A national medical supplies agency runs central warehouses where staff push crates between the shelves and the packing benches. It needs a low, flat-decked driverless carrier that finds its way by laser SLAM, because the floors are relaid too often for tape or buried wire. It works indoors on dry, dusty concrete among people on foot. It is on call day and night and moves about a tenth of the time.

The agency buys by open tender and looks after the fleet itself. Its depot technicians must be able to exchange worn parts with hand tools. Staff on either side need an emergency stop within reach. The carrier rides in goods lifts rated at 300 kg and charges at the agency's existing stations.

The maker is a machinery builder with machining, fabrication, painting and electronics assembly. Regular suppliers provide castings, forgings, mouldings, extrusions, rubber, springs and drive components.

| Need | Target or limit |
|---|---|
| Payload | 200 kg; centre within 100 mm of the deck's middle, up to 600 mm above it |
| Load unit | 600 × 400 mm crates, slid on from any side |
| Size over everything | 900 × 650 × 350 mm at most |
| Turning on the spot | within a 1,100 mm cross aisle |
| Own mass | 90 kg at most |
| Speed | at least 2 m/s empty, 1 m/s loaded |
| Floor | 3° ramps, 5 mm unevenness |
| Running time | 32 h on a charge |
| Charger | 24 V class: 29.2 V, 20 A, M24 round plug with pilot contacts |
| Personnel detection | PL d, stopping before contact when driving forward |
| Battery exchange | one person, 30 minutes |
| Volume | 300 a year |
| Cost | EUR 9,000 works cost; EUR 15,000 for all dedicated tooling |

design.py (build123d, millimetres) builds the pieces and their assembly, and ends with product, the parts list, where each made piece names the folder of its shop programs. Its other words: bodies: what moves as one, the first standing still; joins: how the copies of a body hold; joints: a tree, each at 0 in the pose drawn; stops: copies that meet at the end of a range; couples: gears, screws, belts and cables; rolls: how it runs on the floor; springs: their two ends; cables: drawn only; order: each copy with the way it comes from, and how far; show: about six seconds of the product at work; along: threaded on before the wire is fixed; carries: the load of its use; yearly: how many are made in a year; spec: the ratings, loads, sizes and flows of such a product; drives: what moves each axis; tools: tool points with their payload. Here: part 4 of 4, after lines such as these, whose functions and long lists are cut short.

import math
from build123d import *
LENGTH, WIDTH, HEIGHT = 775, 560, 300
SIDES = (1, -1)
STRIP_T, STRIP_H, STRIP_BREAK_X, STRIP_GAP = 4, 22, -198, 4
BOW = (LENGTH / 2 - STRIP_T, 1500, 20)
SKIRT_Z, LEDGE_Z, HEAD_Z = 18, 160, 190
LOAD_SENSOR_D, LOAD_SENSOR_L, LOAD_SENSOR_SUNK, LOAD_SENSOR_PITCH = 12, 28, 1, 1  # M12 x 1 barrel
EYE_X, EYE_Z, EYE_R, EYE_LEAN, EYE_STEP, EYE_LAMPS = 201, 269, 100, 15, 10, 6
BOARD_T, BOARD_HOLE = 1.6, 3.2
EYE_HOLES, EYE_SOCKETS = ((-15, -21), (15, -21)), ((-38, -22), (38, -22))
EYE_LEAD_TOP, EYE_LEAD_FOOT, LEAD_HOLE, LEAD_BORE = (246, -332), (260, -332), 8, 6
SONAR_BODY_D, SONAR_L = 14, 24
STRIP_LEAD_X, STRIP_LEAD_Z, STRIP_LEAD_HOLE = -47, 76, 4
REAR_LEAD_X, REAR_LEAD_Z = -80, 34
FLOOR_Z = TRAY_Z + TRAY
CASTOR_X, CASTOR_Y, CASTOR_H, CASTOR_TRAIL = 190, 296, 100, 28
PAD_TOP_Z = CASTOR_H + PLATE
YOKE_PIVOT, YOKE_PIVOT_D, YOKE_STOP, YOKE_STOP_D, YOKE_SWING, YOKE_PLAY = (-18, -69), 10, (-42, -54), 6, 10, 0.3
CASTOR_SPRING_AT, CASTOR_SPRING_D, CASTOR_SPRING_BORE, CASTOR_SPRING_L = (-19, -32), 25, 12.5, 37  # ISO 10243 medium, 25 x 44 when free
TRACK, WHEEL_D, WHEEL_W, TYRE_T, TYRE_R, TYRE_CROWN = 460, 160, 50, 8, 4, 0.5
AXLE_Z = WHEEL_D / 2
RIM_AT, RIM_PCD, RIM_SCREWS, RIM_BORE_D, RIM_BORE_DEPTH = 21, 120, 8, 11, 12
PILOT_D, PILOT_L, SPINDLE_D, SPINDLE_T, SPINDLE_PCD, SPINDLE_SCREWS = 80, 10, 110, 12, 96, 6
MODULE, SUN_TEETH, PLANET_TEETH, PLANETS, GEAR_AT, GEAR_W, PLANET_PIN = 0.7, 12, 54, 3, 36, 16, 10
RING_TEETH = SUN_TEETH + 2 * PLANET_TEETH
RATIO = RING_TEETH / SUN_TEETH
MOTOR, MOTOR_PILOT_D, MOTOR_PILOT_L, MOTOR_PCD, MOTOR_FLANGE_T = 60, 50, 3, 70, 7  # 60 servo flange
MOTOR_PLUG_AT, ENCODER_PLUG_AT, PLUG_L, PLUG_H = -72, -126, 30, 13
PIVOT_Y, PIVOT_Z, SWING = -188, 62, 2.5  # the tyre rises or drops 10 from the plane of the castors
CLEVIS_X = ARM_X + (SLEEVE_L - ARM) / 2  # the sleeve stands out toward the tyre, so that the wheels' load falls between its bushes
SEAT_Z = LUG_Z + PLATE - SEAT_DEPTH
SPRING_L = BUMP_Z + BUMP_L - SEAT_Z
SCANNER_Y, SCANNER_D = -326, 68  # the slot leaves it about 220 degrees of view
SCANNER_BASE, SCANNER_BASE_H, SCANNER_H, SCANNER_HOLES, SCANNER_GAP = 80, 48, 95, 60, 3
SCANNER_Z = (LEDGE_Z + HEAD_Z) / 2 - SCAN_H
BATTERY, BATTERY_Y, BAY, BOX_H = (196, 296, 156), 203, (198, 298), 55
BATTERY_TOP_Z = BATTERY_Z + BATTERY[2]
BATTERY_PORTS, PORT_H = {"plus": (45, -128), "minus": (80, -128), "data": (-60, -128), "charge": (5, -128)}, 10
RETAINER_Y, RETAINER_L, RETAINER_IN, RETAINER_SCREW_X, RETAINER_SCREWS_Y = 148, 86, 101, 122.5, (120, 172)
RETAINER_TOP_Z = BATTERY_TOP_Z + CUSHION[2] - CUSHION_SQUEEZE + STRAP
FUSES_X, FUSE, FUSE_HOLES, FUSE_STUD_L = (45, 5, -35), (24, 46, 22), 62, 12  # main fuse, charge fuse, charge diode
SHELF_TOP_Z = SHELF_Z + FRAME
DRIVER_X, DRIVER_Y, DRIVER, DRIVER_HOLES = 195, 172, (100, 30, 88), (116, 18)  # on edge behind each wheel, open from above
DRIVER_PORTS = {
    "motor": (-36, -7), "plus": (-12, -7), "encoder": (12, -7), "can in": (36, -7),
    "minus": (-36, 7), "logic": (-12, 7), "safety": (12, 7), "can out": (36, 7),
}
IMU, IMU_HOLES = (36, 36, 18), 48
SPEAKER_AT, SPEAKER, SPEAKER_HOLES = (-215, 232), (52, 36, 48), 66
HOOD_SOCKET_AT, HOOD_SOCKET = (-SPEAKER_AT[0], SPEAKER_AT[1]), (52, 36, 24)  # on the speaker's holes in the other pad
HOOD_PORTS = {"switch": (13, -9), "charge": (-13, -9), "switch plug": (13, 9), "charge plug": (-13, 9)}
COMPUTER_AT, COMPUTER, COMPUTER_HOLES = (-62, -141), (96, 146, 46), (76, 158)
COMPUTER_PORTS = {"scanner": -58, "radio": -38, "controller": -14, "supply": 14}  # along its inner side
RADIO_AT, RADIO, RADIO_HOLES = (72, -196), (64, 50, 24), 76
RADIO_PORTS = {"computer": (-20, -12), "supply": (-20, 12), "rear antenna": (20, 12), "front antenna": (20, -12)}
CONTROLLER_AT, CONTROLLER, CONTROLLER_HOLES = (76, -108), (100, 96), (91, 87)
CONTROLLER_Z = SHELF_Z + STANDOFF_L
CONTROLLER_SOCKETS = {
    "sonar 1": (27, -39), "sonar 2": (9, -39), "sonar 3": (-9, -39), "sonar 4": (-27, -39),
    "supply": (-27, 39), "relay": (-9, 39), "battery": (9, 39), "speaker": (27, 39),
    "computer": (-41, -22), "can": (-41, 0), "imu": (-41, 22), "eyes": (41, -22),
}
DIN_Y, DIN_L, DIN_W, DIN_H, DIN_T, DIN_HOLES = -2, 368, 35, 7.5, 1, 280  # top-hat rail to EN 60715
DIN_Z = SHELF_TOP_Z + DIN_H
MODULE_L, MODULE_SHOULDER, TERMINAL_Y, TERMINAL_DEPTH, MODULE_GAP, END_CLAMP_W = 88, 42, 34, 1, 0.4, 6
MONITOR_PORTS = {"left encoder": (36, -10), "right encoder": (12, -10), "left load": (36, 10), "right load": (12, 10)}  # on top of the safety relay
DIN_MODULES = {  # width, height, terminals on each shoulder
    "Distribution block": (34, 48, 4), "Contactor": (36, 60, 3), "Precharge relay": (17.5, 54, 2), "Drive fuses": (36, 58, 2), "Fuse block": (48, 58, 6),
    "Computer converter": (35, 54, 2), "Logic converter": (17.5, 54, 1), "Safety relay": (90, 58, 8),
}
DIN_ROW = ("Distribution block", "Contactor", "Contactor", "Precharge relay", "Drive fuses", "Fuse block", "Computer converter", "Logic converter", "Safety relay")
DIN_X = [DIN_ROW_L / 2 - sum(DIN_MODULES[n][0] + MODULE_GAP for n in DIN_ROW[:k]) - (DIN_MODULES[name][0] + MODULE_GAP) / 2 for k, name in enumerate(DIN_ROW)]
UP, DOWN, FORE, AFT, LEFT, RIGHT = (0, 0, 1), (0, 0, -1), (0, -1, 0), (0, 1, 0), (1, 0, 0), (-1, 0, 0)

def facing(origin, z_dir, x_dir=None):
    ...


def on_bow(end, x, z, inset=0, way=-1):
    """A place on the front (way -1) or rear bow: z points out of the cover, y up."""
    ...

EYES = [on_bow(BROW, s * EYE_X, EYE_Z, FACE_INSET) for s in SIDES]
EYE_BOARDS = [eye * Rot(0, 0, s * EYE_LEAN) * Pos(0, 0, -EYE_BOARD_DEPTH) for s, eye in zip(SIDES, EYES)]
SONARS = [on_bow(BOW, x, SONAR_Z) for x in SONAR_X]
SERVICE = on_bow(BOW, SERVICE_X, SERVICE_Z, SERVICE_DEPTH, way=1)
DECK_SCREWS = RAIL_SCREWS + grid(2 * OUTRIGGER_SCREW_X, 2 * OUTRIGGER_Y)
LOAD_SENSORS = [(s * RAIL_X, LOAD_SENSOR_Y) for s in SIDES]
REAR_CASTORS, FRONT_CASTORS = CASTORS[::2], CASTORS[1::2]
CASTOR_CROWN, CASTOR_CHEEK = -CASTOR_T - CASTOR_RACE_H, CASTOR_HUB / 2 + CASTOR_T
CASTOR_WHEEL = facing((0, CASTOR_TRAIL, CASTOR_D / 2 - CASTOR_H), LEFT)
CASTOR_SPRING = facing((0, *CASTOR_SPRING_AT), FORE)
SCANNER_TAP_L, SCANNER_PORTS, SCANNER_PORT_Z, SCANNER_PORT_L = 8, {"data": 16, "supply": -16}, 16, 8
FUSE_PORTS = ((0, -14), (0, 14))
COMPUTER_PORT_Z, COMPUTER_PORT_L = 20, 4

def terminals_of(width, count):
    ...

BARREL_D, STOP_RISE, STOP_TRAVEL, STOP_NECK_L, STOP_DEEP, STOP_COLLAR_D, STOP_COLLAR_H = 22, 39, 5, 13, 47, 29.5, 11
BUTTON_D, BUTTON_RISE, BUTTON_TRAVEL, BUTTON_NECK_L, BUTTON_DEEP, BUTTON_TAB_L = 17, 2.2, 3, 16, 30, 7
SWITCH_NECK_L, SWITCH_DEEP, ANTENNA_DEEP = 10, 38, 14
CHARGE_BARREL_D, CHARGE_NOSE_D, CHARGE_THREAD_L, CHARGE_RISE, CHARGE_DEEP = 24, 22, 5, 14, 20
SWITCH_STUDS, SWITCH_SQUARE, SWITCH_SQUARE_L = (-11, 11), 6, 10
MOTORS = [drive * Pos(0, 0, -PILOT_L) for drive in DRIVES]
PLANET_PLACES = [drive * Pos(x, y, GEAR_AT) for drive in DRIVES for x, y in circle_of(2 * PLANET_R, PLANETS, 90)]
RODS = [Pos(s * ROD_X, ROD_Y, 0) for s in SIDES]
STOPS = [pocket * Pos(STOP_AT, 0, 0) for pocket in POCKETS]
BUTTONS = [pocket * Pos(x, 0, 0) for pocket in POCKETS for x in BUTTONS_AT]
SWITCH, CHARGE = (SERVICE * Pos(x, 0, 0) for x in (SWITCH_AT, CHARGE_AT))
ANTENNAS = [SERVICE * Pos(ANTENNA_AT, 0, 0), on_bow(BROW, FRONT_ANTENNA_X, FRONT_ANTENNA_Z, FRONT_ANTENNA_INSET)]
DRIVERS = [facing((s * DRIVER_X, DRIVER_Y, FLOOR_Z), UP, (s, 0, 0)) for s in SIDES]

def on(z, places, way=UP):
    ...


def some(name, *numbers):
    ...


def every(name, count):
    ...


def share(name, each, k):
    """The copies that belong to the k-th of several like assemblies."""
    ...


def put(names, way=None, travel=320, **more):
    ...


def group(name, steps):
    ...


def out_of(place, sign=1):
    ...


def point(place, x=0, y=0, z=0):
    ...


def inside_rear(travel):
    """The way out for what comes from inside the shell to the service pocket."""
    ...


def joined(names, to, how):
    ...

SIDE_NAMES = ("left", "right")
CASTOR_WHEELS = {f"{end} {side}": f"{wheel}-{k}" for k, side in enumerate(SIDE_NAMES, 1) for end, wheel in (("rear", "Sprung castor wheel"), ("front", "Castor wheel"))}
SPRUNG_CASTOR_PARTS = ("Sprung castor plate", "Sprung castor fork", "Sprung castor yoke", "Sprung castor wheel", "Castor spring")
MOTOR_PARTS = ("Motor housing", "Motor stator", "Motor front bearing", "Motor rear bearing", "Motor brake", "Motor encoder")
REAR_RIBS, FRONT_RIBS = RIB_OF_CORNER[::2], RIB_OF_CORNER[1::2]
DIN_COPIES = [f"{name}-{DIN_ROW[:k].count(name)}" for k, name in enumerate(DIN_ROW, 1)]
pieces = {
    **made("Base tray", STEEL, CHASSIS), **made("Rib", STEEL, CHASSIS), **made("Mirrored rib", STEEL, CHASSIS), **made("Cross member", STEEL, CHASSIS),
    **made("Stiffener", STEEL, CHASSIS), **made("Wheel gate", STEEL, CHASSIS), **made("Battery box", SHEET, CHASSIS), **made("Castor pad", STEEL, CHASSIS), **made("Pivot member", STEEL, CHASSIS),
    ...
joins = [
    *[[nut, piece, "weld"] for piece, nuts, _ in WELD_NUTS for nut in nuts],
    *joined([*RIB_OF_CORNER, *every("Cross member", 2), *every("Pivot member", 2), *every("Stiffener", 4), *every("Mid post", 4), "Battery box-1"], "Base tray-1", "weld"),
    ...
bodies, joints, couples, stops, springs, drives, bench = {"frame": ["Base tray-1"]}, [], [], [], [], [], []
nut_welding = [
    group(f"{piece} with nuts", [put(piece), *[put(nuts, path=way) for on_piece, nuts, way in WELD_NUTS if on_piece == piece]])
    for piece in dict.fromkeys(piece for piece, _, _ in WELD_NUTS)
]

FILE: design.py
for k, (s, side) in enumerate(zip(SIDES, SIDE_NAMES), 1):
    arm, wheel, rotor, axle = f"{side} arm", f"{side} wheel", f"{side} rotor", [s * TRACK / 2, 0, AXLE_Z]
    outward, inward = (s, 0, 0), (-s, 0, 0)
    motor = [f"{name}-{k}" for name in MOTOR_PARTS]
    standing = [f"Gearbox spindle-{k}", *share("Hub bearing inner", 2, k)]
    turning = [f"Gearbox hub-{k}", f"Gearbox cover-{k}", f"Hub seal-{k}", *share("Hub bearing outer", 2, k)]
    planets, bushes = share("Gearbox planet", PLANETS, k), share("Pivot bush", 2, k)
    castor = [f"Castor {name}-{k}" for name in ("plate", "fork", "wheel")]
    bodies[arm] = [
        f"Swing arm-{k}", f"Pivot sleeve-{k}", f"Stop lug-{k}", f"Castor shelf-{k}", *share("Shelf nut", 4, k), castor[0], *share("Castor screw", 4, 2 * k),
        *bushes, *standing, *motor, *share("Gearbox screw", SPINDLE_SCREWS, k), *share("Motor screw", 4, k),
    ]
    bodies[wheel] = [f"Tyre-{k}", f"Rim-{k}", *turning, *share("Rim screw", RIM_SCREWS, k)]
    bodies[rotor] = [f"Motor rotor-{k}", f"Gearbox sun-{k}"]
    bodies[f"{side} stop button"] = [f"Stop button head-{k}"]
    joints += [
        {"name": arm, "type": "hinge", "on": "frame", "moves": arm, "at": [s * CLEVIS_X, PIVOT_Y, PIVOT_Z], "axis": LEFT, "range": [-SWING, SWING]},
        {"name": wheel, "type": "hinge", "on": arm, "moves": wheel, "at": axle, "axis": LEFT},
        {"name": rotor, "type": "hinge", "on": arm, "moves": rotor, "at": axle, "axis": LEFT},
        {"name": f"{side} stop button", "type": "slide", "on": "frame", "moves": f"{side} stop button", "at": point(STOPS[k - 1], z=STOP_RISE), "axis": inward, "range": [0, STOP_TRAVEL], "holds_by": [f"Stop button head-{k}", f"Stop button body-{k}"]},
    ]
    couples.append({"follows": rotor, "drive": wheel, "ratio": -RATIO, "between": [f"Gearbox sun-{k}", f"Gearbox cover-{k}"], "unit": True})
    for n, (planet, place) in enumerate(zip(planets, PLANET_PLACES[PLANETS * (k - 1):]), 1):
        name = f"{side} planet {n}"
        bodies[name] = [planet]
        joints.append({"name": name, "type": "hinge", "on": arm, "moves": name, "at": point(place, z=GEAR_W / 2), "axis": LEFT})
        couples.append({"follows": name, "drive": wheel, "ratio": RING_TEETH / PLANET_TEETH, "between": [planet, f"Gearbox hub-{k}"], "unit": True})
    stops += [{"joint": arm, "at": SWING, "between": [f"Stop lug-{k}", f"Bump stop-{k}"]}, {"joint": arm, "at": -SWING, "between": [f"Stop lug-{k}", f"Droop washer-{k}"]}]
    springs.append({"copy": f"Traction spring-{k}", "from": [arm, point(RODS[k - 1], z=SEAT_Z)], "to": ["frame", point(RODS[k - 1], z=SEAT_Z + SPRING_L)]})
    # 1.27 N m x 10 x 0.9 is 11.4 N m at the wheel, and 3000 rpm are 2.5 m/s; the driver gives 30 N m forward, but only 11.4 to brake or back, and 8.7 to brake under a load.
    # A tyre presses with 220 N empty, and 350 to 465 N under 200 kg (260 N with the load 100 toward the other side). Every stop is a ramp of 2 m/s2 at most, so that the tyres roll on a floor of friction 0.42:
    # empty it takes 1.6 m from 2.5 m/s, loaded 0.9 m from 1.2 m/s (2.7 m down 3 degrees). The spring brakes close at a standstill, or when a ramp fails.
    drives.append({"joint": wheel, "by": [f"Motor stator-{k}", f"Motor rotor-{k}"], "rated": 11.4, "peak": 30, "speed": 1800, "brake": True})
    joins += [
        *joined([f"Pivot sleeve-{k}", f"Stop lug-{k}", f"Castor shelf-{k}"], f"Swing arm-{k}", "weld"), *joined(bushes, f"Pivot sleeve-{k}", "press"), *joined(share("Dowel", 2, k) + share("Clevis nut", 4, k), f"Clevis-{k}", "press"),
        [f"Tyre-{k}", f"Rim-{k}", "overmould"], *joined([f"Bump stop-{k}", f"Droop washer-{k}"], f"Guide rod-{k}", "press"),
        [f"Circlip-{k}", f"Pivot pin-{k}", "snap"], [f"Pivot pin-{k}", f"Clevis-{k}", "press"],
        [f"Gearbox sun-{k}", f"Motor rotor-{k}", "press"],  # the key carries the torque, and the gearbox's own clamping hub holds the shaft
        *joined(share("Standoff", 2, k + 2), f"Eye bracket-{k}", "press"), *joined(share("Eye LED", EYE_LAMPS, k), f"Eye board-{k}", "solder"),
    ]
    bench += [
        group(f"{side} clevis", [put(f"Clevis-{k}"), put(share("Clevis nut", 4, k), UP, 60), put(share("Dowel", 2, k), DOWN, 20)]),
        group(f"{side} tyred rim", [put(f"Rim-{k}"), put(f"Tyre-{k}", in_place="poured")]),  # injection moulded over the primed rim
        group(f"{side} drive", [
            put(f"Swing arm-{k}"), put(f"Pivot sleeve-{k}", outward, 30), put(f"Stop lug-{k}", AFT, 30), put(f"@Castor shelf-{k} with nuts", DOWN, 40),
            put(bushes[0], LEFT, 30), put(bushes[1], RIGHT, 30), put(castor, DOWN, 40), put(share("Castor screw", 4, 2 * k), DOWN, 130),
            put(f"@{side} clevis", DOWN, 80), put(f"Pivot pin-{k}", inward, 110), put(f"Circlip-{k}", outward, 20),
            put([*standing, *turning, *planets, f"Gearbox sun-{k}"], outward, 80), put(share("Gearbox screw", SPINDLE_SCREWS, k), inward, 70),
            put([*motor, f"Motor rotor-{k}"], inward, 90), put(share("Motor screw", 4, k), inward, 160),
            put(f"@{side} tyred rim", outward, 70), put(share("Rim screw", RIM_SCREWS, k), outward, 60),
        ]),
        group(f"{side} bearer", [
            put(f"{side.title()} rail-1"), *[put(f"@{name} with nuts", outward, 30) for name in share("Outrigger", 2, k)], put(share("Deck nut", 3, k), path=[[0, 0, -8], [-s * 40, 0, 0]]), put(share("Deck nut", 2, k + 3), DOWN, 60),
            put(f"Load sensor-{k}", UP, 40), put(f"Load sensor nut-{k}", path=[[0, 0, -22], [-s * 40, 0, 0]]),
        ]),
        group(f"{side} eye", [put(f"Eye board-{k}"), put(share("Eye LED", EYE_LAMPS, k), out_of(EYES[k - 1]), 20)]),
        group(f"{side} eye bracket", [put(f"Eye bracket-{k}"), put(share("Standoff", 2, k + 2), out_of(EYES[k - 1], -1), 40)]),
    ]

for k, (side, front, rear) in enumerate(zip(SIDE_NAMES, on(CASTOR_H, FRONT_CASTORS), on(CASTOR_H, REAR_CASTORS)), 1):
    yoke, stop_pair = f"rear {side} yoke", [f"Sprung castor yoke-{k}", f"Sprung castor fork-{k}"]
    for name, place, carrier, fork in ((f"front {side}", front, f"{side} arm", f"Castor fork-{k}"), (f"rear {side}", rear, "frame", stop_pair[1])):
        swivel, roller = f"{name} swivel", f"{name} castor"
        bodies[swivel], bodies[roller] = [fork], [CASTOR_WHEELS[name]]
        joints.append({"name": swivel, "type": "hinge", "on": carrier, "moves": swivel, "at": point(place, z=CASTOR_CROWN), "axis": UP})
        if place is rear:
            bodies[swivel].append(f"Castor spring-{k}")
            bodies[yoke] = stop_pair[:1]
            joints.append({"name": yoke, "type": "hinge", "on": swivel, "moves": yoke, "at": point(place, 0, *YOKE_PIVOT), "axis": LEFT, "range": [0, YOKE_SWING]})
            stops += [{"joint": yoke, "at": at, "between": stop_pair} for at in (0, YOKE_SWING)]
            springs.append({"copy": f"Castor spring-{k}", "from": [yoke, point(place * CASTOR_SPRING)], "to": [swivel, point(place * CASTOR_SPRING, z=CASTOR_SPRING_L)]})
        joints.append({"name": roller, "type": "hinge", "on": yoke if place is rear else swivel, "moves": roller, "at": point(place * CASTOR_WHEEL), "axis": LEFT})

for k, place in enumerate(BUTTONS, 1):
    name = f"push button {k}"
    bodies[name] = [f"Push button cap-{k}"]
    joints.append({"name": name, "type": "slide", "on": "frame", "moves": name, "at": point(place, z=BUTTON_RISE), "axis": out_of(place, -1), "range": [0, BUTTON_TRAVEL]})

bodies["charge cap"] = ["Charge socket cap-1"]
joints.append({"name": "charge cap", "type": "slide", "on": "frame", "moves": "charge cap", "at": point(CHARGE, z=CHARGE_RISE), "axis": out_of(SERVICE), "range": [0, CHARGE_RISE], "loose": True})

bodies["main switch"] = ["Main switch shaft-1", "Main switch knob-1"]
joints.append({"name": "main switch", "type": "hinge", "on": "frame", "moves": "main switch", "at": point(SWITCH), "axis": out_of(SERVICE), "range": [0, 90], "holds_by": ["Main switch shaft-1", "Main switch body-1"]})

bench += [
    group("scanner", [put("Scanner plate-1"), put("Laser scanner-1", UP, 20), put(every("Scanner screw", 4), DOWN, 20)]),
    group("retainer", [
        put("Battery retainer-1"), put(every("Fuse stud", 6), DOWN, 80), put(every("Battery cushion", 2), DOWN, 80),
        put(["Main fuse-1", "Charge fuse-1", "Charge diode-1"], UP, 20), put(every("Fuse nut", 6), UP, 50),
    ]),
    group("electronics", [
        put("Electronics tray-1"), put(every("Electronics nut", 8) + every("Standoff", 4), DOWN, 20), put("Grommet-1", UP, 20),
        put(["Computer-1", "Radio-1", "DIN rail-1", "Controller board-1"], UP, 70), put(every("Electronics screw", 8) + every("Board screw", 4), UP, 70),
        put(DIN_COPIES, UP, 20), put(every("End clamp", 2), UP, 80),
    ]),
    group("nose", [
        put("Front skirt-1"), put("Ledge-1", UP, 20), put("Lead grommet-1", UP, 20), *[put([f"Sonar-{k}", f"Sonar sleeve-{k}"], out_of(place), 50) for k, place in enumerate(SONARS, 1)],
        put(["Front strip-1", "Corner strip-1"], FORE, 400),
    ]),
    group("tail", [put("Rear skirt-1"), put("Rear strip-1", AFT, 400)]),
    group("face", [put("Face panel-1"), put(every("Face lug", 2), AFT, 90)]),
    group("head", [
        put("Head floor-1"), put("Slot wall-1", DOWN, 20), put("@left eye bracket", UP, 110), put("@right eye bracket", UP, 110), put("Eye bracket-3", UP, 110),
        put("Lead grommet-2", DOWN, 40), put(every("Face nut", 2), DOWN, 40),
        *[put(share("Cheek spacer", 2, k), path=[[-s * 8, 0, 0], [0, 0, 110]]) for k, s in enumerate(SIDES, 1)],
        *[step for k, side in enumerate(SIDE_NAMES, 1) for step in (put(f"@{side} eye", out_of(EYES[k - 1]), 50), put(share("Board screw", 2, k + 2), out_of(EYES[k - 1]), 50))],
        put("Antenna-2", out_of(ANTENNAS[1]), 60), put("Antenna nut-2", path=[[round(20 * v, 4) for v in out_of(ANTENNAS[1], -1)], [0, 0, 80]]),
        put("@face", FORE, 110), put(every("Face washer", 2), UP, 110), put(every("Face screw", 2), UP, 110),
    ]),
    group("hood", [
        put("Upper shell-1"), put("Side pocket-1", path=[[-20, 0, 0], [0, 0, 140]]), put("Side pocket-2", path=[[20, 0, 0], [0, 0, 140]]), put("Service pocket-1", path=inside_rear(30)),
        *[step for k, s in enumerate(SIDES, 1) for step in (
            put([f"Stop button body-{k}", f"Stop button head-{k}"], (s, 0, 0), 80), put(share("Push button body", 2, k) + share("Push button cap", 2, k), (s, 0, 0), 90),
            put([f"Stop button nut-{k}", *share("Push button nut", 2, k)], path=[[-s * 40, 0, 0], [0, 0, 120]]), put(f"Stop button contacts-{k}", path=[[-s * 10, 0, 0], [0, 0, 120]]))],
        put(["Main switch body-1", "Main switch shaft-1"], path=inside_rear(30)), put("Charge socket-1", path=inside_rear(25)), put("Antenna-1", out_of(SERVICE), 60),
        put(["Main switch nut-1", "Charge socket nut-1"], out_of(SERVICE), 60), put("Antenna nut-1", path=inside_rear(20)), put(["Main switch knob-1", "Charge socket cap-1"], out_of(SERVICE), 60),
    ]),
]

order = [
    *nut_welding,  # every weldment is coated before its clinch nuts, bushes or grommets go in
    group("front ribs", [put("Scanner bridge-1"), put(FRONT_RIBS[0], LEFT, 20), put(FRONT_RIBS[1], RIGHT, 20)]),
    put("@Base tray-1 with nuts"), put(every("Pivot member", 2), UP), put("@Rib-1 with nuts", UP), put("@Mirrored rib-1 with nuts", UP), put("@front ribs", UP),
    *[put(some("Stiffener", k, k + 2), path=[[s * 25, 0, 0], [0, 0, 160]]) for k, s in enumerate(SIDES, 1)], put(every("Cross member", 2), UP), put(["Battery box-1", *every("Mid post", 4)], UP),
    *[put(f"@Castor pad-{k} with nuts", UP) for k in (1, 2)], put(every("Corner post", 2), UP), put(every("Head bracket", 2), UP), put(every("Post cap", 6), UP),
    put(every("Tray nut", 8), DOWN, 20), put(every("Head dowel", 2), UP),
    *bench,
    *[put([f"{name}-{k}" for name in SPRUNG_CASTOR_PARTS], DOWN, 100) for k in (1, 2)], put(share("Castor screw", 4, 1) + share("Castor screw", 4, 3), DOWN, 130),
    put(every("Guide rod", 2), UP), put(every("Rod screw", 2), DOWN, 60), put(every("Droop washer", 2), UP),
    put("@left drive", UP), put("@right drive", UP), put(every("Clevis screw", 8), DOWN, 60),
    put(every("Bump stop", 2), UP), put(every("Traction spring", 2), UP), put(every("Stop washer", 2), UP), put(every("Lock nut", 2), UP),
    put("@Wheel gate-1 with nuts", LEFT, 60), put("@Wheel gate-2 with nuts", RIGHT, 60), put(every("Wheel guard", 2), UP), put(every("Gate screw", 8), UP),
    put([*every("Servo driver", 2), "Inertial sensor-1", "Speaker-1", "Hood socket-1"], UP), put(every("Chassis screw", 10) + every("Speaker screw", 2) + every("Socket screw", 2), UP),
    put(every("Levelling screw", 3), DOWN, 130), put(share("Levelling nut", 3, 1), UP), put("@scanner", UP), put(share("Levelling nut", 3, 2), UP),
    put("Cable clip-1", LEFT, 130), put("Cable clip-2", RIGHT, 130),
    *[put([f"Mount foot-{k}", f"Mount rubber-{k}", f"Mount top-{k}"], UP) for k in (1, 2, 3, 4)],
    put(some("Mount nut", 1, 3), path=[[0, 0, -10], [0, -20, 0], [0, 0, 160]]),
    *[put(f"Mount nut-{2 * k}", path=[[0, 0, -10], [s * 15, 0, 0], [0, 0, 160]]) for k, s in enumerate(SIDES, 1)], put("@electronics", UP), put(share("Mount nut", 4, 2), UP),
    put("@nose", FORE, 420), put("@tail", AFT, 420),
    put(share("Skirt screw", 3, 1) + share("Skirt screw", 3, 3), LEFT, 30), put(share("Skirt screw", 3, 2) + share("Skirt screw", 3, 4), RIGHT, 30),
    put("@head", UP), put(every("Head screw", 2), UP), put("@left bearer", UP), put("@right bearer", UP),
    put(some("Post screw", 1, 3, 4), path=[[0, 0, 14], [-40, 0, 0], [0, 0, 60]]), put(some("Post screw", 2, 5, 6), path=[[0, 0, 14], [40, 0, 0], [0, 0, 60]]),
    put("@hood", AFT, 760), put(share("Shell screw", 4, 1), LEFT, 30), put(share("Shell screw", 4, 2), RIGHT, 30),
    # The battery goes in last, and comes out with only deck and retainer off.
    put("Battery-1", UP), put("@retainer", UP), put(every("Retainer screw", 4), UP),
    put("Deck-1", UP, 30), put(every("Deck screw", len(DECK_SCREWS)), UP, 30),
]


# Wiring

BEND = 3.4  # bend radius, in cable diameters
PLUS, MINUS, SHEATH, SIGNAL, NETWORK, SAFETY, MOTOR_SHEATH = "red rubber", "blue rubber", "black rubber", "grey rubber", "green rubber", "yellow rubber", "orange rubber"
MAIN_D, BRANCH_D, PRECHARGE_D, CORE_D = 6, 5, 3, 1.8  # single cores of 10, 6, 1.5 and 0.5 mm2
FEED_D, SIGNAL_D, NETWORK_D, COAX_D, SENSOR_LEAD_D, STRIP_LEAD_D = 3.5, 4, 4.5, 3, 3, 1.8  # sheathed, with two cores or more
MOTOR_D, ENCODER_D = 10, 5  # three phases of 4 mm2 with the brake pair; a screened encoder cable
RISER_Y = -239  # the gap between the ledge and the electronics tray


def lead(d, colour, start, rise, end, *turns, last=None, on="frame"):
    """A cable that leaves its port straight, passes its corners (each names the coordinates that change) and enters the other port straight.
    From a moving body it hangs in one free curve between its first bend and its third."""
    corners = [start.position, (start * Pos(0, 0, rise)).position]
    for turn in turns:
        corners.append(Vector(*(turn.get(axis, v) for axis, v in zip("xyz", corners[-1]))))
    reach = last or (corners[-1] - end.position).dot(Plane(end).z_dir)
    corners += [(end * Pos(0, 0, reach)).position, end.position]
    ways = [(b - a).normalized() for a, b in zip(corners, corners[1:])]
    through = [(corners[0], ways[0])]
    for corner, u, v in zip(corners[1:], ways, ways[1:]):
        half = math.radians(u.get_angle(v)) / 2
        tangent, crown = BEND * d * math.tan(half), BEND * d * (1 / math.cos(half) - 1)
        through += [(corner - u * tangent, u), (corner + (v - u).normalized() * crown, (u + v).normalized()), (corner + v * tangent, v)]
    through.append((corners[-1], ways[-1]))
    if on != "frame":
        del through[4:7]
    return {"d": d, "finish": colour, "through": [[on if k < 4 else "frame", [round(c, 2) for c in at], [round(c, 4) for c in way]] for k, (at, way) in enumerate(through)]}


def ports(centre, z, places):
    return {name: Pos(centre[0] + x, centre[1] + y, z) for name, (x, y) in places.items()}


def terminals(k):
    """The rear and the front terminals of the k-th module on the rail, from the robot's right to its left."""
    width, _, count = DIN_MODULES[DIN_ROW[k]]
    return [[Pos(DIN_X[k] + x, DIN_Y + j * TERMINAL_Y, DIN_Z + MODULE_SHOULDER - TERMINAL_DEPTH) for x in terminals_of(width, count)] for j in SIDES]


def along_bow(x, z, inset):
    return dict(zip("xyz", on_bow(BOW, x, z, inset).position))


def pair(port, spacing=7):
    return [port * Pos(i * spacing / 2, 0, 0) for i in SIDES]


(
    (bus_plus, bus_minus), (k1_in, k1_out), (k2_out, k2_in), (precharge_out, precharge_in), (drive_fused, drive_fed),
    (fused, fuse_return), (in_12, out_12), (in_5, out_5), (relay_rear, relay_front),
) = map(terminals, range(len(DIN_ROW)))
battery_port = ports((0, BATTERY_Y), BATTERY_TOP_Z + PORT_H, BATTERY_PORTS)
radio_port = ports(RADIO_AT, SHELF_TOP_Z + RADIO[2] + PORT_H, RADIO_PORTS)
socket = ports(CONTROLLER_AT, CONTROLLER_Z + BOARD_T, CONTROLLER_SOCKETS)
hood_port = {name: pair(port) for name, port in ports(HOOD_SOCKET_AT, PAD_TOP_Z + HOOD_SOCKET[2] + PORT_H, HOOD_PORTS).items()}

left_driver, right_driver = ({name: place * port for name, port in ports((0, 0), DRIVER[2] + PORT_H, DRIVER_PORTS).items()} for place in DRIVERS)
(fuse_in, fuse_out), (charge_out, charge_in), (diode_out, diode_in) = ([Pos(fuse_x + x, RETAINER_Y + y, RETAINER_TOP_Z + FUSE[2] + PORT_H) for x, y in FUSE_PORTS] for fuse_x in FUSES_X)
*charge_pins, charge_pilot = (CHARGE * facing((x, y, -CHARGE_DEEP), DOWN) for x, y in ((-5.5, 0), (5.5, 0), (0, 5.5)))
switch_in, switch_out = (SWITCH * facing((x, 0, -SWITCH_DEEP), DOWN) for x in SWITCH_STUDS)
antenna_port = [place * facing((0, 0, -ANTENNA_DEEP), DOWN) for place in ANTENNAS]
motor_plug, encoder_plug = ([facing((motor * Pos(0, (MOTOR + PLUG_H) / 2, at)).position + Vector(AFT) * PLUG_L / 2, AFT) for motor in MOTORS] for at in (MOTOR_PLUG_AT, ENCODER_PLUG_AT))
monitor_plug = [facing((motor * Pos(0, (MOTOR + PLUG_H) / 2, ENCODER_PLUG_AT)).position + Vector(FORE) * PLUG_L / 2, FORE) for motor in MOTORS]
monitor_port = ports((DIN_X[-1], DIN_Y), DIN_Z + DIN_MODULES["Safety relay"][1] - TERMINAL_DEPTH, MONITOR_PORTS)
load_port = on(HEIGHT - LOAD_SENSOR_SUNK - LOAD_SENSOR_L, LOAD_SENSORS, DOWN)
imu_port = Pos(0, 0, FLOOR_Z + IMU[2] + PORT_H)
computer_port = {name: facing((COMPUTER_AT[0] + COMPUTER[0] / 2 + COMPUTER_PORT_L, COMPUTER_AT[1] + y, SHELF_TOP_Z + COMPUTER_PORT_Z), LEFT) for name, y in COMPUTER_PORTS.items()}
scanner_port = {name: facing((x, SCANNER_Y + SCANNER_BASE / 2 + SCANNER_PORT_L, SCANNER_Z + SCANNER_PORT_Z), AFT) for name, x in SCANNER_PORTS.items()}
sonar_port = [place * facing((0, 0, -SONAR_L), DOWN) for place in SONARS]
eye_port = [[board * facing((x, y, 0), DOWN) for x, y in EYE_SOCKETS] for board in EYE_BOARDS]
stop_port = [place * facing((5, s * 14, 1 - STOP_DEEP), DOWN) for s, place in zip(SIDES, STOPS)]
button_tabs = [[place * facing((x, 0, -BUTTON_DEEP - BUTTON_TAB_L), DOWN) for x in (-5.5, 5.5)] for place in BUTTONS]
front_strip_port = Pos(on_bow(BOW, STRIP_BREAK_X + STRIP_GAP, SKIRT_Z + STRIP_H - 0.3, -1.5).position)
strip_ends = [point(on_bow(BOW, STRIP_BREAK_X + i * STRIP_GAP / 2, SKIRT_Z + STRIP_H / 2, -STRIP_T / 2)) for i in SIDES]
speaker_poles = [Pos(SPEAKER_AT[0] + i * 3, SPEAKER_AT[1], PAD_TOP_Z + SPEAKER[2] + PORT_H) for i in SIDES]
rear_strip_port = on_bow(BOW, REAR_LEAD_X, REAR_LEAD_Z, way=1) * facing((0, 0, 0), DOWN)

# Rails
#   25.6 V, 60 A   battery, main fuse, hood socket, main switch, distribution block, and on to the fuse block and through both contactors in series; 10 mm2
#   25.6 V, 2 x 21 A (2 x 56 peak)   second contactor, a 30 A fuse and a pair of 6 mm2 for each servo driver
#   25.6 V, 5.4 A at most   precharge across the second contactor, which closes 0.3 s after the first, on drivers that are already charged; 1.5 mm2
#   25.6 V, 5 x 3 A   fuse block, ahead of the contactors: both converters, the safety relay (which feeds scanner, load sensors and brakes), and each driver's logic and encoder
#   12 V, 2.5 A   computer converter, to computer and radio
#   5 V, 3 A   logic converter, to the controller board, which feeds sonars, inertial sensor, eyes and speaker
#   29.2 V, 20 A   charge socket, hood socket, diode (the socket is dead without a charger), 25 A fuse, the battery's own charge port; 6 mm2
# Drivers and inputs
#   each motor with its brake: its servo driver, by the orange cable; each encoder: its driver by the green cable, and the relay's speed monitor by the yellow one
#   the drivers hang on the controller's CAN bus
#   each lead of the safety relay has a plug of its own; the one to each driver carries brake supply, quick stop and both channels of safe torque off
#   scanner's field, on two OSSD lines: stop of category 1. The relay asks for the quick stop and watches both encoders follow the ramp; at a standstill it takes
#     the torque off and closes the brakes, and the robot goes on 2 s after the field has cleared
#   stop buttons, contact strips and the charger's pilot: the same stop; then both contactors drop too, and the relay stays off until it is reset
#   a wheel that lags its ramp, still turns after 5 s (a loaded stop down 3 degrees takes 4.5), passes its speed limit or loses its encoder: torque off, contactors and brakes drop at once, until a reset
#   contactors: coil and mirror contact, one lead each; with one welded shut the relay refuses the reset
#     while the robot waits on its brakes both are open, until the controller asks to drive
#   load sensors: unless both see an empty deck, the relay's speed limit is 1.2 m/s instead of 2.5, and the controller sets the drivers to brake with 8.7 N m at most
#     the controller also stays below 1.2 m/s until the motor torque in a start on the level shows the robot empty
#   the relay picks the scanner's field by the measured speed: 0.3 m up to 0.1 m/s, 3.3 m up to 1.2 m/s and 4.2 m above, each long enough for 200 kg on the level
#   creep: the controller asks for it to back, dock or turn beside an obstacle; the limit is then 0.1 m/s, and without it a wheel that runs backward trips the relay
#   the controller's five lines to the relay (safe, clear, empty, creep, drive) are 24 V ones, and pass optocouplers on its board
#   push buttons, wired to the relay: on each side one resets; while the other is held the relay feeds the brakes for pushing by hand, whatever has stopped the robot
#   the controller ends the work at a tenth of the charge, so that the battery can still lift the brakes
#   sonars, eyes, speaker, inertial sensor and battery data: one keyed socket each on the controller board
#   scanner and radio: the computer, by Ethernet; the controller: the computer, by RS-232; the radio has an antenna behind the face and one at the rear
# The upper shell's four power leads unplug at the hood socket, and its other leads at the safety relay and the radio.
# The long runs pass the clips on the rear posts, clear of the battery's way out; only the battery's own leads lie over it.
# The eye boards are alike, so one socket of the right one stays spare. Their lead parts under the ledge, at a round plug that passes its grommet.
# Plugs, lugs, cable ties and the silicone round the strip leads in their holes are not drawn
cables = [
    # Battery and main switch
    lead(MAIN_D, PLUS, battery_port["plus"], 52, fuse_in, last=22),
    lead(MAIN_D, PLUS, fuse_out, 22, hood_port["switch"][1], dict(x=70, y=173), dict(x=187, y=212, z=172), last=15),
    lead(MAIN_D, PLUS, hood_port["switch plug"][1], 10, switch_out, last=13),
    lead(MAIN_D, PLUS, switch_in, 12, hood_port["switch plug"][0], last=12),
    lead(MAIN_D, PLUS, hood_port["switch"][0], 20, bus_plus[3], dict(x=188, y=151, z=171), dict(x=178, y=56, z=225), last=18),
    lead(MAIN_D, MINUS, battery_port["minus"], 23, bus_minus[0], last=26),
    # Charging
    lead(BRANCH_D, PLUS, charge_pins[0], 9, hood_port["charge plug"][0], last=10),
    lead(BRANCH_D, MINUS, charge_pins[1], 9, hood_port["charge plug"][1], last=10),
    lead(BRANCH_D, PLUS, hood_port["charge"][0], 17, diode_in, dict(x=-8, y=162, z=248), last=18),
    lead(BRANCH_D, PLUS, diode_out, 19, charge_in),
    lead(BRANCH_D, PLUS, charge_out, 18, pair(battery_port["charge"])[0], dict(x=6, y=108, z=248), last=8),
    lead(BRANCH_D, MINUS, hood_port["charge"][1], 14, pair(battery_port["charge"])[1], dict(x=66, y=108, z=223), last=24),
    # Drive power
    lead(MAIN_D, PLUS, bus_plus[2], 26, k1_in[0], last=27),
    lead(MAIN_D, PLUS, k1_out[2], 22, k2_in[1]),
    lead(MAIN_D, PLUS, k2_out[2], 24, drive_fed[0], last=22),
    lead(PRECHARGE_D, PLUS, k2_in[2], 8, precharge_in[1], dict(x=90, y=-29, z=216), last=11),
    lead(PRECHARGE_D, PLUS, precharge_out[0], 12, k2_out[1]),
    lead(BRANCH_D, PLUS, drive_fused[1], 20, left_driver["plus"], dict(x=110, y=53, z=216), last=12),
    lead(BRANCH_D, PLUS, drive_fused[0], 10, right_driver["plus"], dict(x=13, y=41, z=223), dict(x=-110, y=51, z=217), last=12),
    lead(BRANCH_D, MINUS, bus_minus[3], 19, left_driver["minus"], dict(x=166, y=37), last=23),
    lead(BRANCH_D, MINUS, bus_minus[2], 29, right_driver["minus"], dict(x=-98, y=39), dict(x=-139, y=140, z=170), last=10),
    # Small supplies
    lead(MAIN_D, PLUS, bus_plus[0], 11, fused[5], dict(x=126, y=23, z=232), last=24),
    lead(MAIN_D, MINUS, bus_minus[1], 29, fuse_return[5], last=28),
    lead(FEED_D, SHEATH, fused[2], 9, in_12[0], dict(x=-29, y=30, z=219), dict(x=-36, y=31, z=220), last=10),
    lead(FEED_D, SHEATH, fused[1], 9, in_5[0], dict(x=-33, y=38, z=217), last=13),
    lead(FEED_D, SHEATH, fused[0], 9, relay_rear[7], dict(x=-41, y=27, z=217), last=15),
    lead(FEED_D, SHEATH, fused[4], 29, left_driver["logic"], dict(x=108, y=41), last=9),
    lead(FEED_D, SHEATH, fused[3], 18, right_driver["logic"], dict(x=-122, y=46, z=223), last=9),
    lead(FEED_D, SHEATH, out_12[1], 14, computer_port["supply"], dict(x=1, y=-80, z=213), last=14),
    lead(FEED_D, SHEATH, out_12[0], 13, radio_port["supply"], dict(x=-28, y=-64, z=216), last=13),
    lead(FEED_D, SHEATH, out_5[0], 16, socket["supply"], dict(x=-22, y=-67, z=205), last=9),
    # Safety circuit
    lead(SIGNAL_D, SAFETY, stop_port[0], 3, relay_rear[5], last=35),
    lead(SIGNAL_D, SAFETY, stop_port[1], 12, relay_front[0], last=14),
    lead(SIGNAL_D, SIGNAL, button_tabs[0][0], 11, relay_rear[4], dict(x=93, y=47, z=231), dict(x=-104, z=232), last=20),
    lead(SIGNAL_D, SIGNAL, button_tabs[2][0], 9, relay_rear[1], last=15),
    *[lead(SIGNAL_D, SIGNAL, button_tabs[k][1], 15, button_tabs[k + 1][0]) for k in (0, 2)],
    lead(FEED_D, SAFETY, charge_pilot, 12, relay_rear[6], dict(x=169, y=229), dict(x=127, y=101), dict(x=101, y=49, z=210), dict(x=-72, y=39, z=211), last=17),
    lead(SIGNAL_D, SAFETY, scanner_port["supply"], 29, relay_front[2], dict(x=-39, y=-212, z=208), dict(x=-137, y=-45, z=218), last=11),
    lead(SIGNAL_D, SAFETY, relay_front[4], 18, k1_out[0], dict(x=-66, y=-51), dict(x=88, y=-48), last=13),
    lead(SIGNAL_D, SAFETY, relay_front[5], 18, k2_in[0], dict(x=62, y=-44), last=10),
    lead(FEED_D, SAFETY, relay_front[6], 12, precharge_in[0], dict(x=12, y=-27, z=230), last=21),
    lead(SIGNAL_D, SAFETY, relay_rear[3], 9, left_driver["safety"], dict(x=-128, y=37, z=218), dict(x=-96, y=42), dict(x=109, y=53, z=177), last=13),
    lead(SIGNAL_D, SAFETY, relay_rear[2], 12, right_driver["safety"], dict(x=-155, y=47, z=218), last=10),
    lead(SIGNAL_D, SIGNAL, relay_front[3], 14, socket["relay"], dict(x=-121, y=-42, z=217), dict(x=5, y=-54, z=196), last=11),
    lead(SENSOR_LEAD_D, SAFETY, load_port[0], 11, monitor_port["left load"], dict(x=107, y=-72, z=257), last=11),
    lead(SENSOR_LEAD_D, SAFETY, load_port[1], 11, monitor_port["right load"], dict(x=-124, y=-49, z=256), last=8),
    lead(STRIP_LEAD_D, SHEATH, front_strip_port, 6, relay_front[1], along_bow(STRIP_BREAK_X + 11, STRIP_LEAD_Z - 11, -1.5), along_bow(STRIP_BREAK_X + 24, STRIP_LEAD_Z - 4, -1.5),
         along_bow(-125, STRIP_LEAD_Z - 2, -1.8), along_bow(STRIP_LEAD_X - 12, STRIP_LEAD_Z, -1.5), along_bow(STRIP_LEAD_X - 4, STRIP_LEAD_Z, -4.5),
         along_bow(STRIP_LEAD_X + 8, STRIP_LEAD_Z, 11), dict(y=RISER_Y + 5), dict(z=210), dict(x=-123, y=-61), last=8),
    {"d": STRIP_LEAD_D, "finish": SHEATH, "through": [["frame", end, RIGHT] for end in strip_ends]},
    lead(STRIP_LEAD_D, SAFETY, rear_strip_port, 10, relay_rear[0], dict(z=126), dict(x=-109), dict(x=-167, y=225, z=222), last=8),
    # Data
    lead(NETWORK_D, NETWORK, scanner_port["data"], 8, computer_port["scanner"], dict(x=8, y=-233, z=158), last=16),
    lead(NETWORK_D, NETWORK, computer_port["radio"], 8, radio_port["computer"], dict(x=33, y=-197, z=204), last=17),
    lead(SIGNAL_D, SIGNAL, computer_port["controller"], 6, socket["computer"], last=18),
    lead(COAX_D, SHEATH, antenna_port[0], 5, radio_port["rear antenna"], dict(x=165, y=231, z=225), dict(x=163, y=-77, z=229), last=10),
    lead(COAX_D, SHEATH, antenna_port[1], 5, radio_port["front antenna"], last=11),
    lead(SIGNAL_D, SIGNAL, battery_port["data"], 27, socket["battery"], dict(x=24, y=-62, z=224), last=8),
    lead(SIGNAL_D, SIGNAL, socket["imu"], 23, imu_port, dict(x=13, y=-71, z=172), dict(x=8, y=-66, z=148), last=7),
    lead(SIGNAL_D, SIGNAL, socket["can"], 16, left_driver["can in"], dict(x=112, y=-58), dict(x=139, y=-47, z=146), dict(x=179, y=72), dict(x=225, y=157), last=9),
    lead(SIGNAL_D, SIGNAL, left_driver["can out"], 17, right_driver["can in"], dict(x=114, y=44, z=141), dict(x=-125, y=53, z=146), last=17),
    lead(SIGNAL_D, SIGNAL, sonar_port[0], 4, socket["sonar 1"], dict(x=106, y=-163, z=178), last=12),
    lead(SIGNAL_D, SIGNAL, sonar_port[1], 76, socket["sonar 2"], dict(y=-223, z=181), last=19),
    lead(SIGNAL_D, SIGNAL, sonar_port[2], 6, socket["sonar 3"], dict(x=-34, y=-274, z=147), dict(x=34, y=-186, z=184), last=13),
    lead(SIGNAL_D, SIGNAL, sonar_port[3], 7, socket["sonar 4"], dict(x=6, y=-209, z=174), last=16),
    # Eyes and speaker
    lead(FEED_D, SHEATH, socket["eyes"], 14, eye_port[0][1], dict(y=RISER_Y), dict(z=142), dict(zip("xy", EYE_LEAD_FOOT)), dict(z=LEDGE_Z + 5),
         dict(zip("xyz", (*EYE_LEAD_TOP, HEAD_Z - 5))), dict(z=209), last=13),
    lead(FEED_D, SHEATH, eye_port[0][0], 14, eye_port[1][1]),
    lead(CORE_D, PLUS, speaker_poles[0], 5, pair(socket["speaker"], 2.5)[1], dict(x=-166, z=215), dict(x=-119, y=32, z=231), dict(x=-9, y=-43, z=212), last=6),
    lead(CORE_D, MINUS, speaker_poles[1], 6, pair(socket["speaker"], 2.5)[0], dict(x=-169, z=216), dict(x=-121, y=32, z=228), dict(x=-7, y=-48, z=212), last=8),
    # Motors and encoders; the loop to each driver, and the one under the grommet, takes up the swing of its arm
    lead(MOTOR_D, MOTOR_SHEATH, motor_plug[0], 15, left_driver["motor"], dict(x=143, y=76, z=106), dict(x=144, y=106, z=154), last=65, on="left arm"),
    lead(ENCODER_D, NETWORK, encoder_plug[0], 21, left_driver["encoder"], dict(x=146, y=22, z=145), dict(x=153, y=79, z=151), last=18, on="left arm"),
    lead(MOTOR_D, MOTOR_SHEATH, motor_plug[1], 16, right_driver["motor"], dict(x=-147, y=75, z=110), dict(x=-145, y=113, z=149), last=67, on="right arm"),
    lead(ENCODER_D, NETWORK, encoder_plug[1], 16, right_driver["encoder"], dict(x=-95, y=39, z=131), dict(x=-129, y=43, z=135), last=21, on="right arm"),
    lead(ENCODER_D, SAFETY, monitor_plug[0], 7, monitor_port["left encoder"], dict(x=27, y=-78, z=90), dict(x=12, y=-61, z=150), dict(z=234), last=19, on="left arm"),
    lead(ENCODER_D, SAFETY, monitor_plug[1], 7, monitor_port["right encoder"], dict(x=-25, y=-81, z=94), dict(x=4, y=-63, z=148), dict(z=226), last=19, on="right arm"),
]

SWIVELS = [f"{name} swivel" for name in CASTOR_WHEELS]
RUN, BACK = 700, 120

product = {
    "name": "Laser SLAM warehouse AGV, 200 kg",
    "yearly": 300,
    "pieces": pieces,
    "bodies": bodies,
    "joins": joins,
    "joints": joints,
    "couples": couples,
    "stops": stops,
    "springs": springs,
    "drives": drives,
    "rolls": {"along": FORE, "wheels": [["left wheel", "Tyre-1"], ["right wheel", "Tyre-2"], *[[f"{name} castor", wheel] for name, wheel in CASTOR_WHEELS.items()]]},
    "cables": cables,
    "order": order,
    "tools": [{"on": "Deck-1", "at": [0, 0, HEIGHT], "payload_kg": 200}],
    "carries": [{"on": ["Deck-1"], "newtons": 1962}],
    "show": [
        {"light": True, "seconds": 0.5},
        {"move": {"roll": RUN}, "seconds": 2.5},
        {"move": {name: 180 for name in SWIVELS}, "seconds": 0.6},
        {"move": {"roll": RUN - BACK}, "seconds": 2},
        {"move": {"right stop button": STOP_TRAVEL}, "seconds": 0.3},
    ],
    "spec": {"size": [LENGTH, WIDTH, HEIGHT], "grams": 70000, "volts": 24, "watts": 41.4, "run_hours": 32},
}
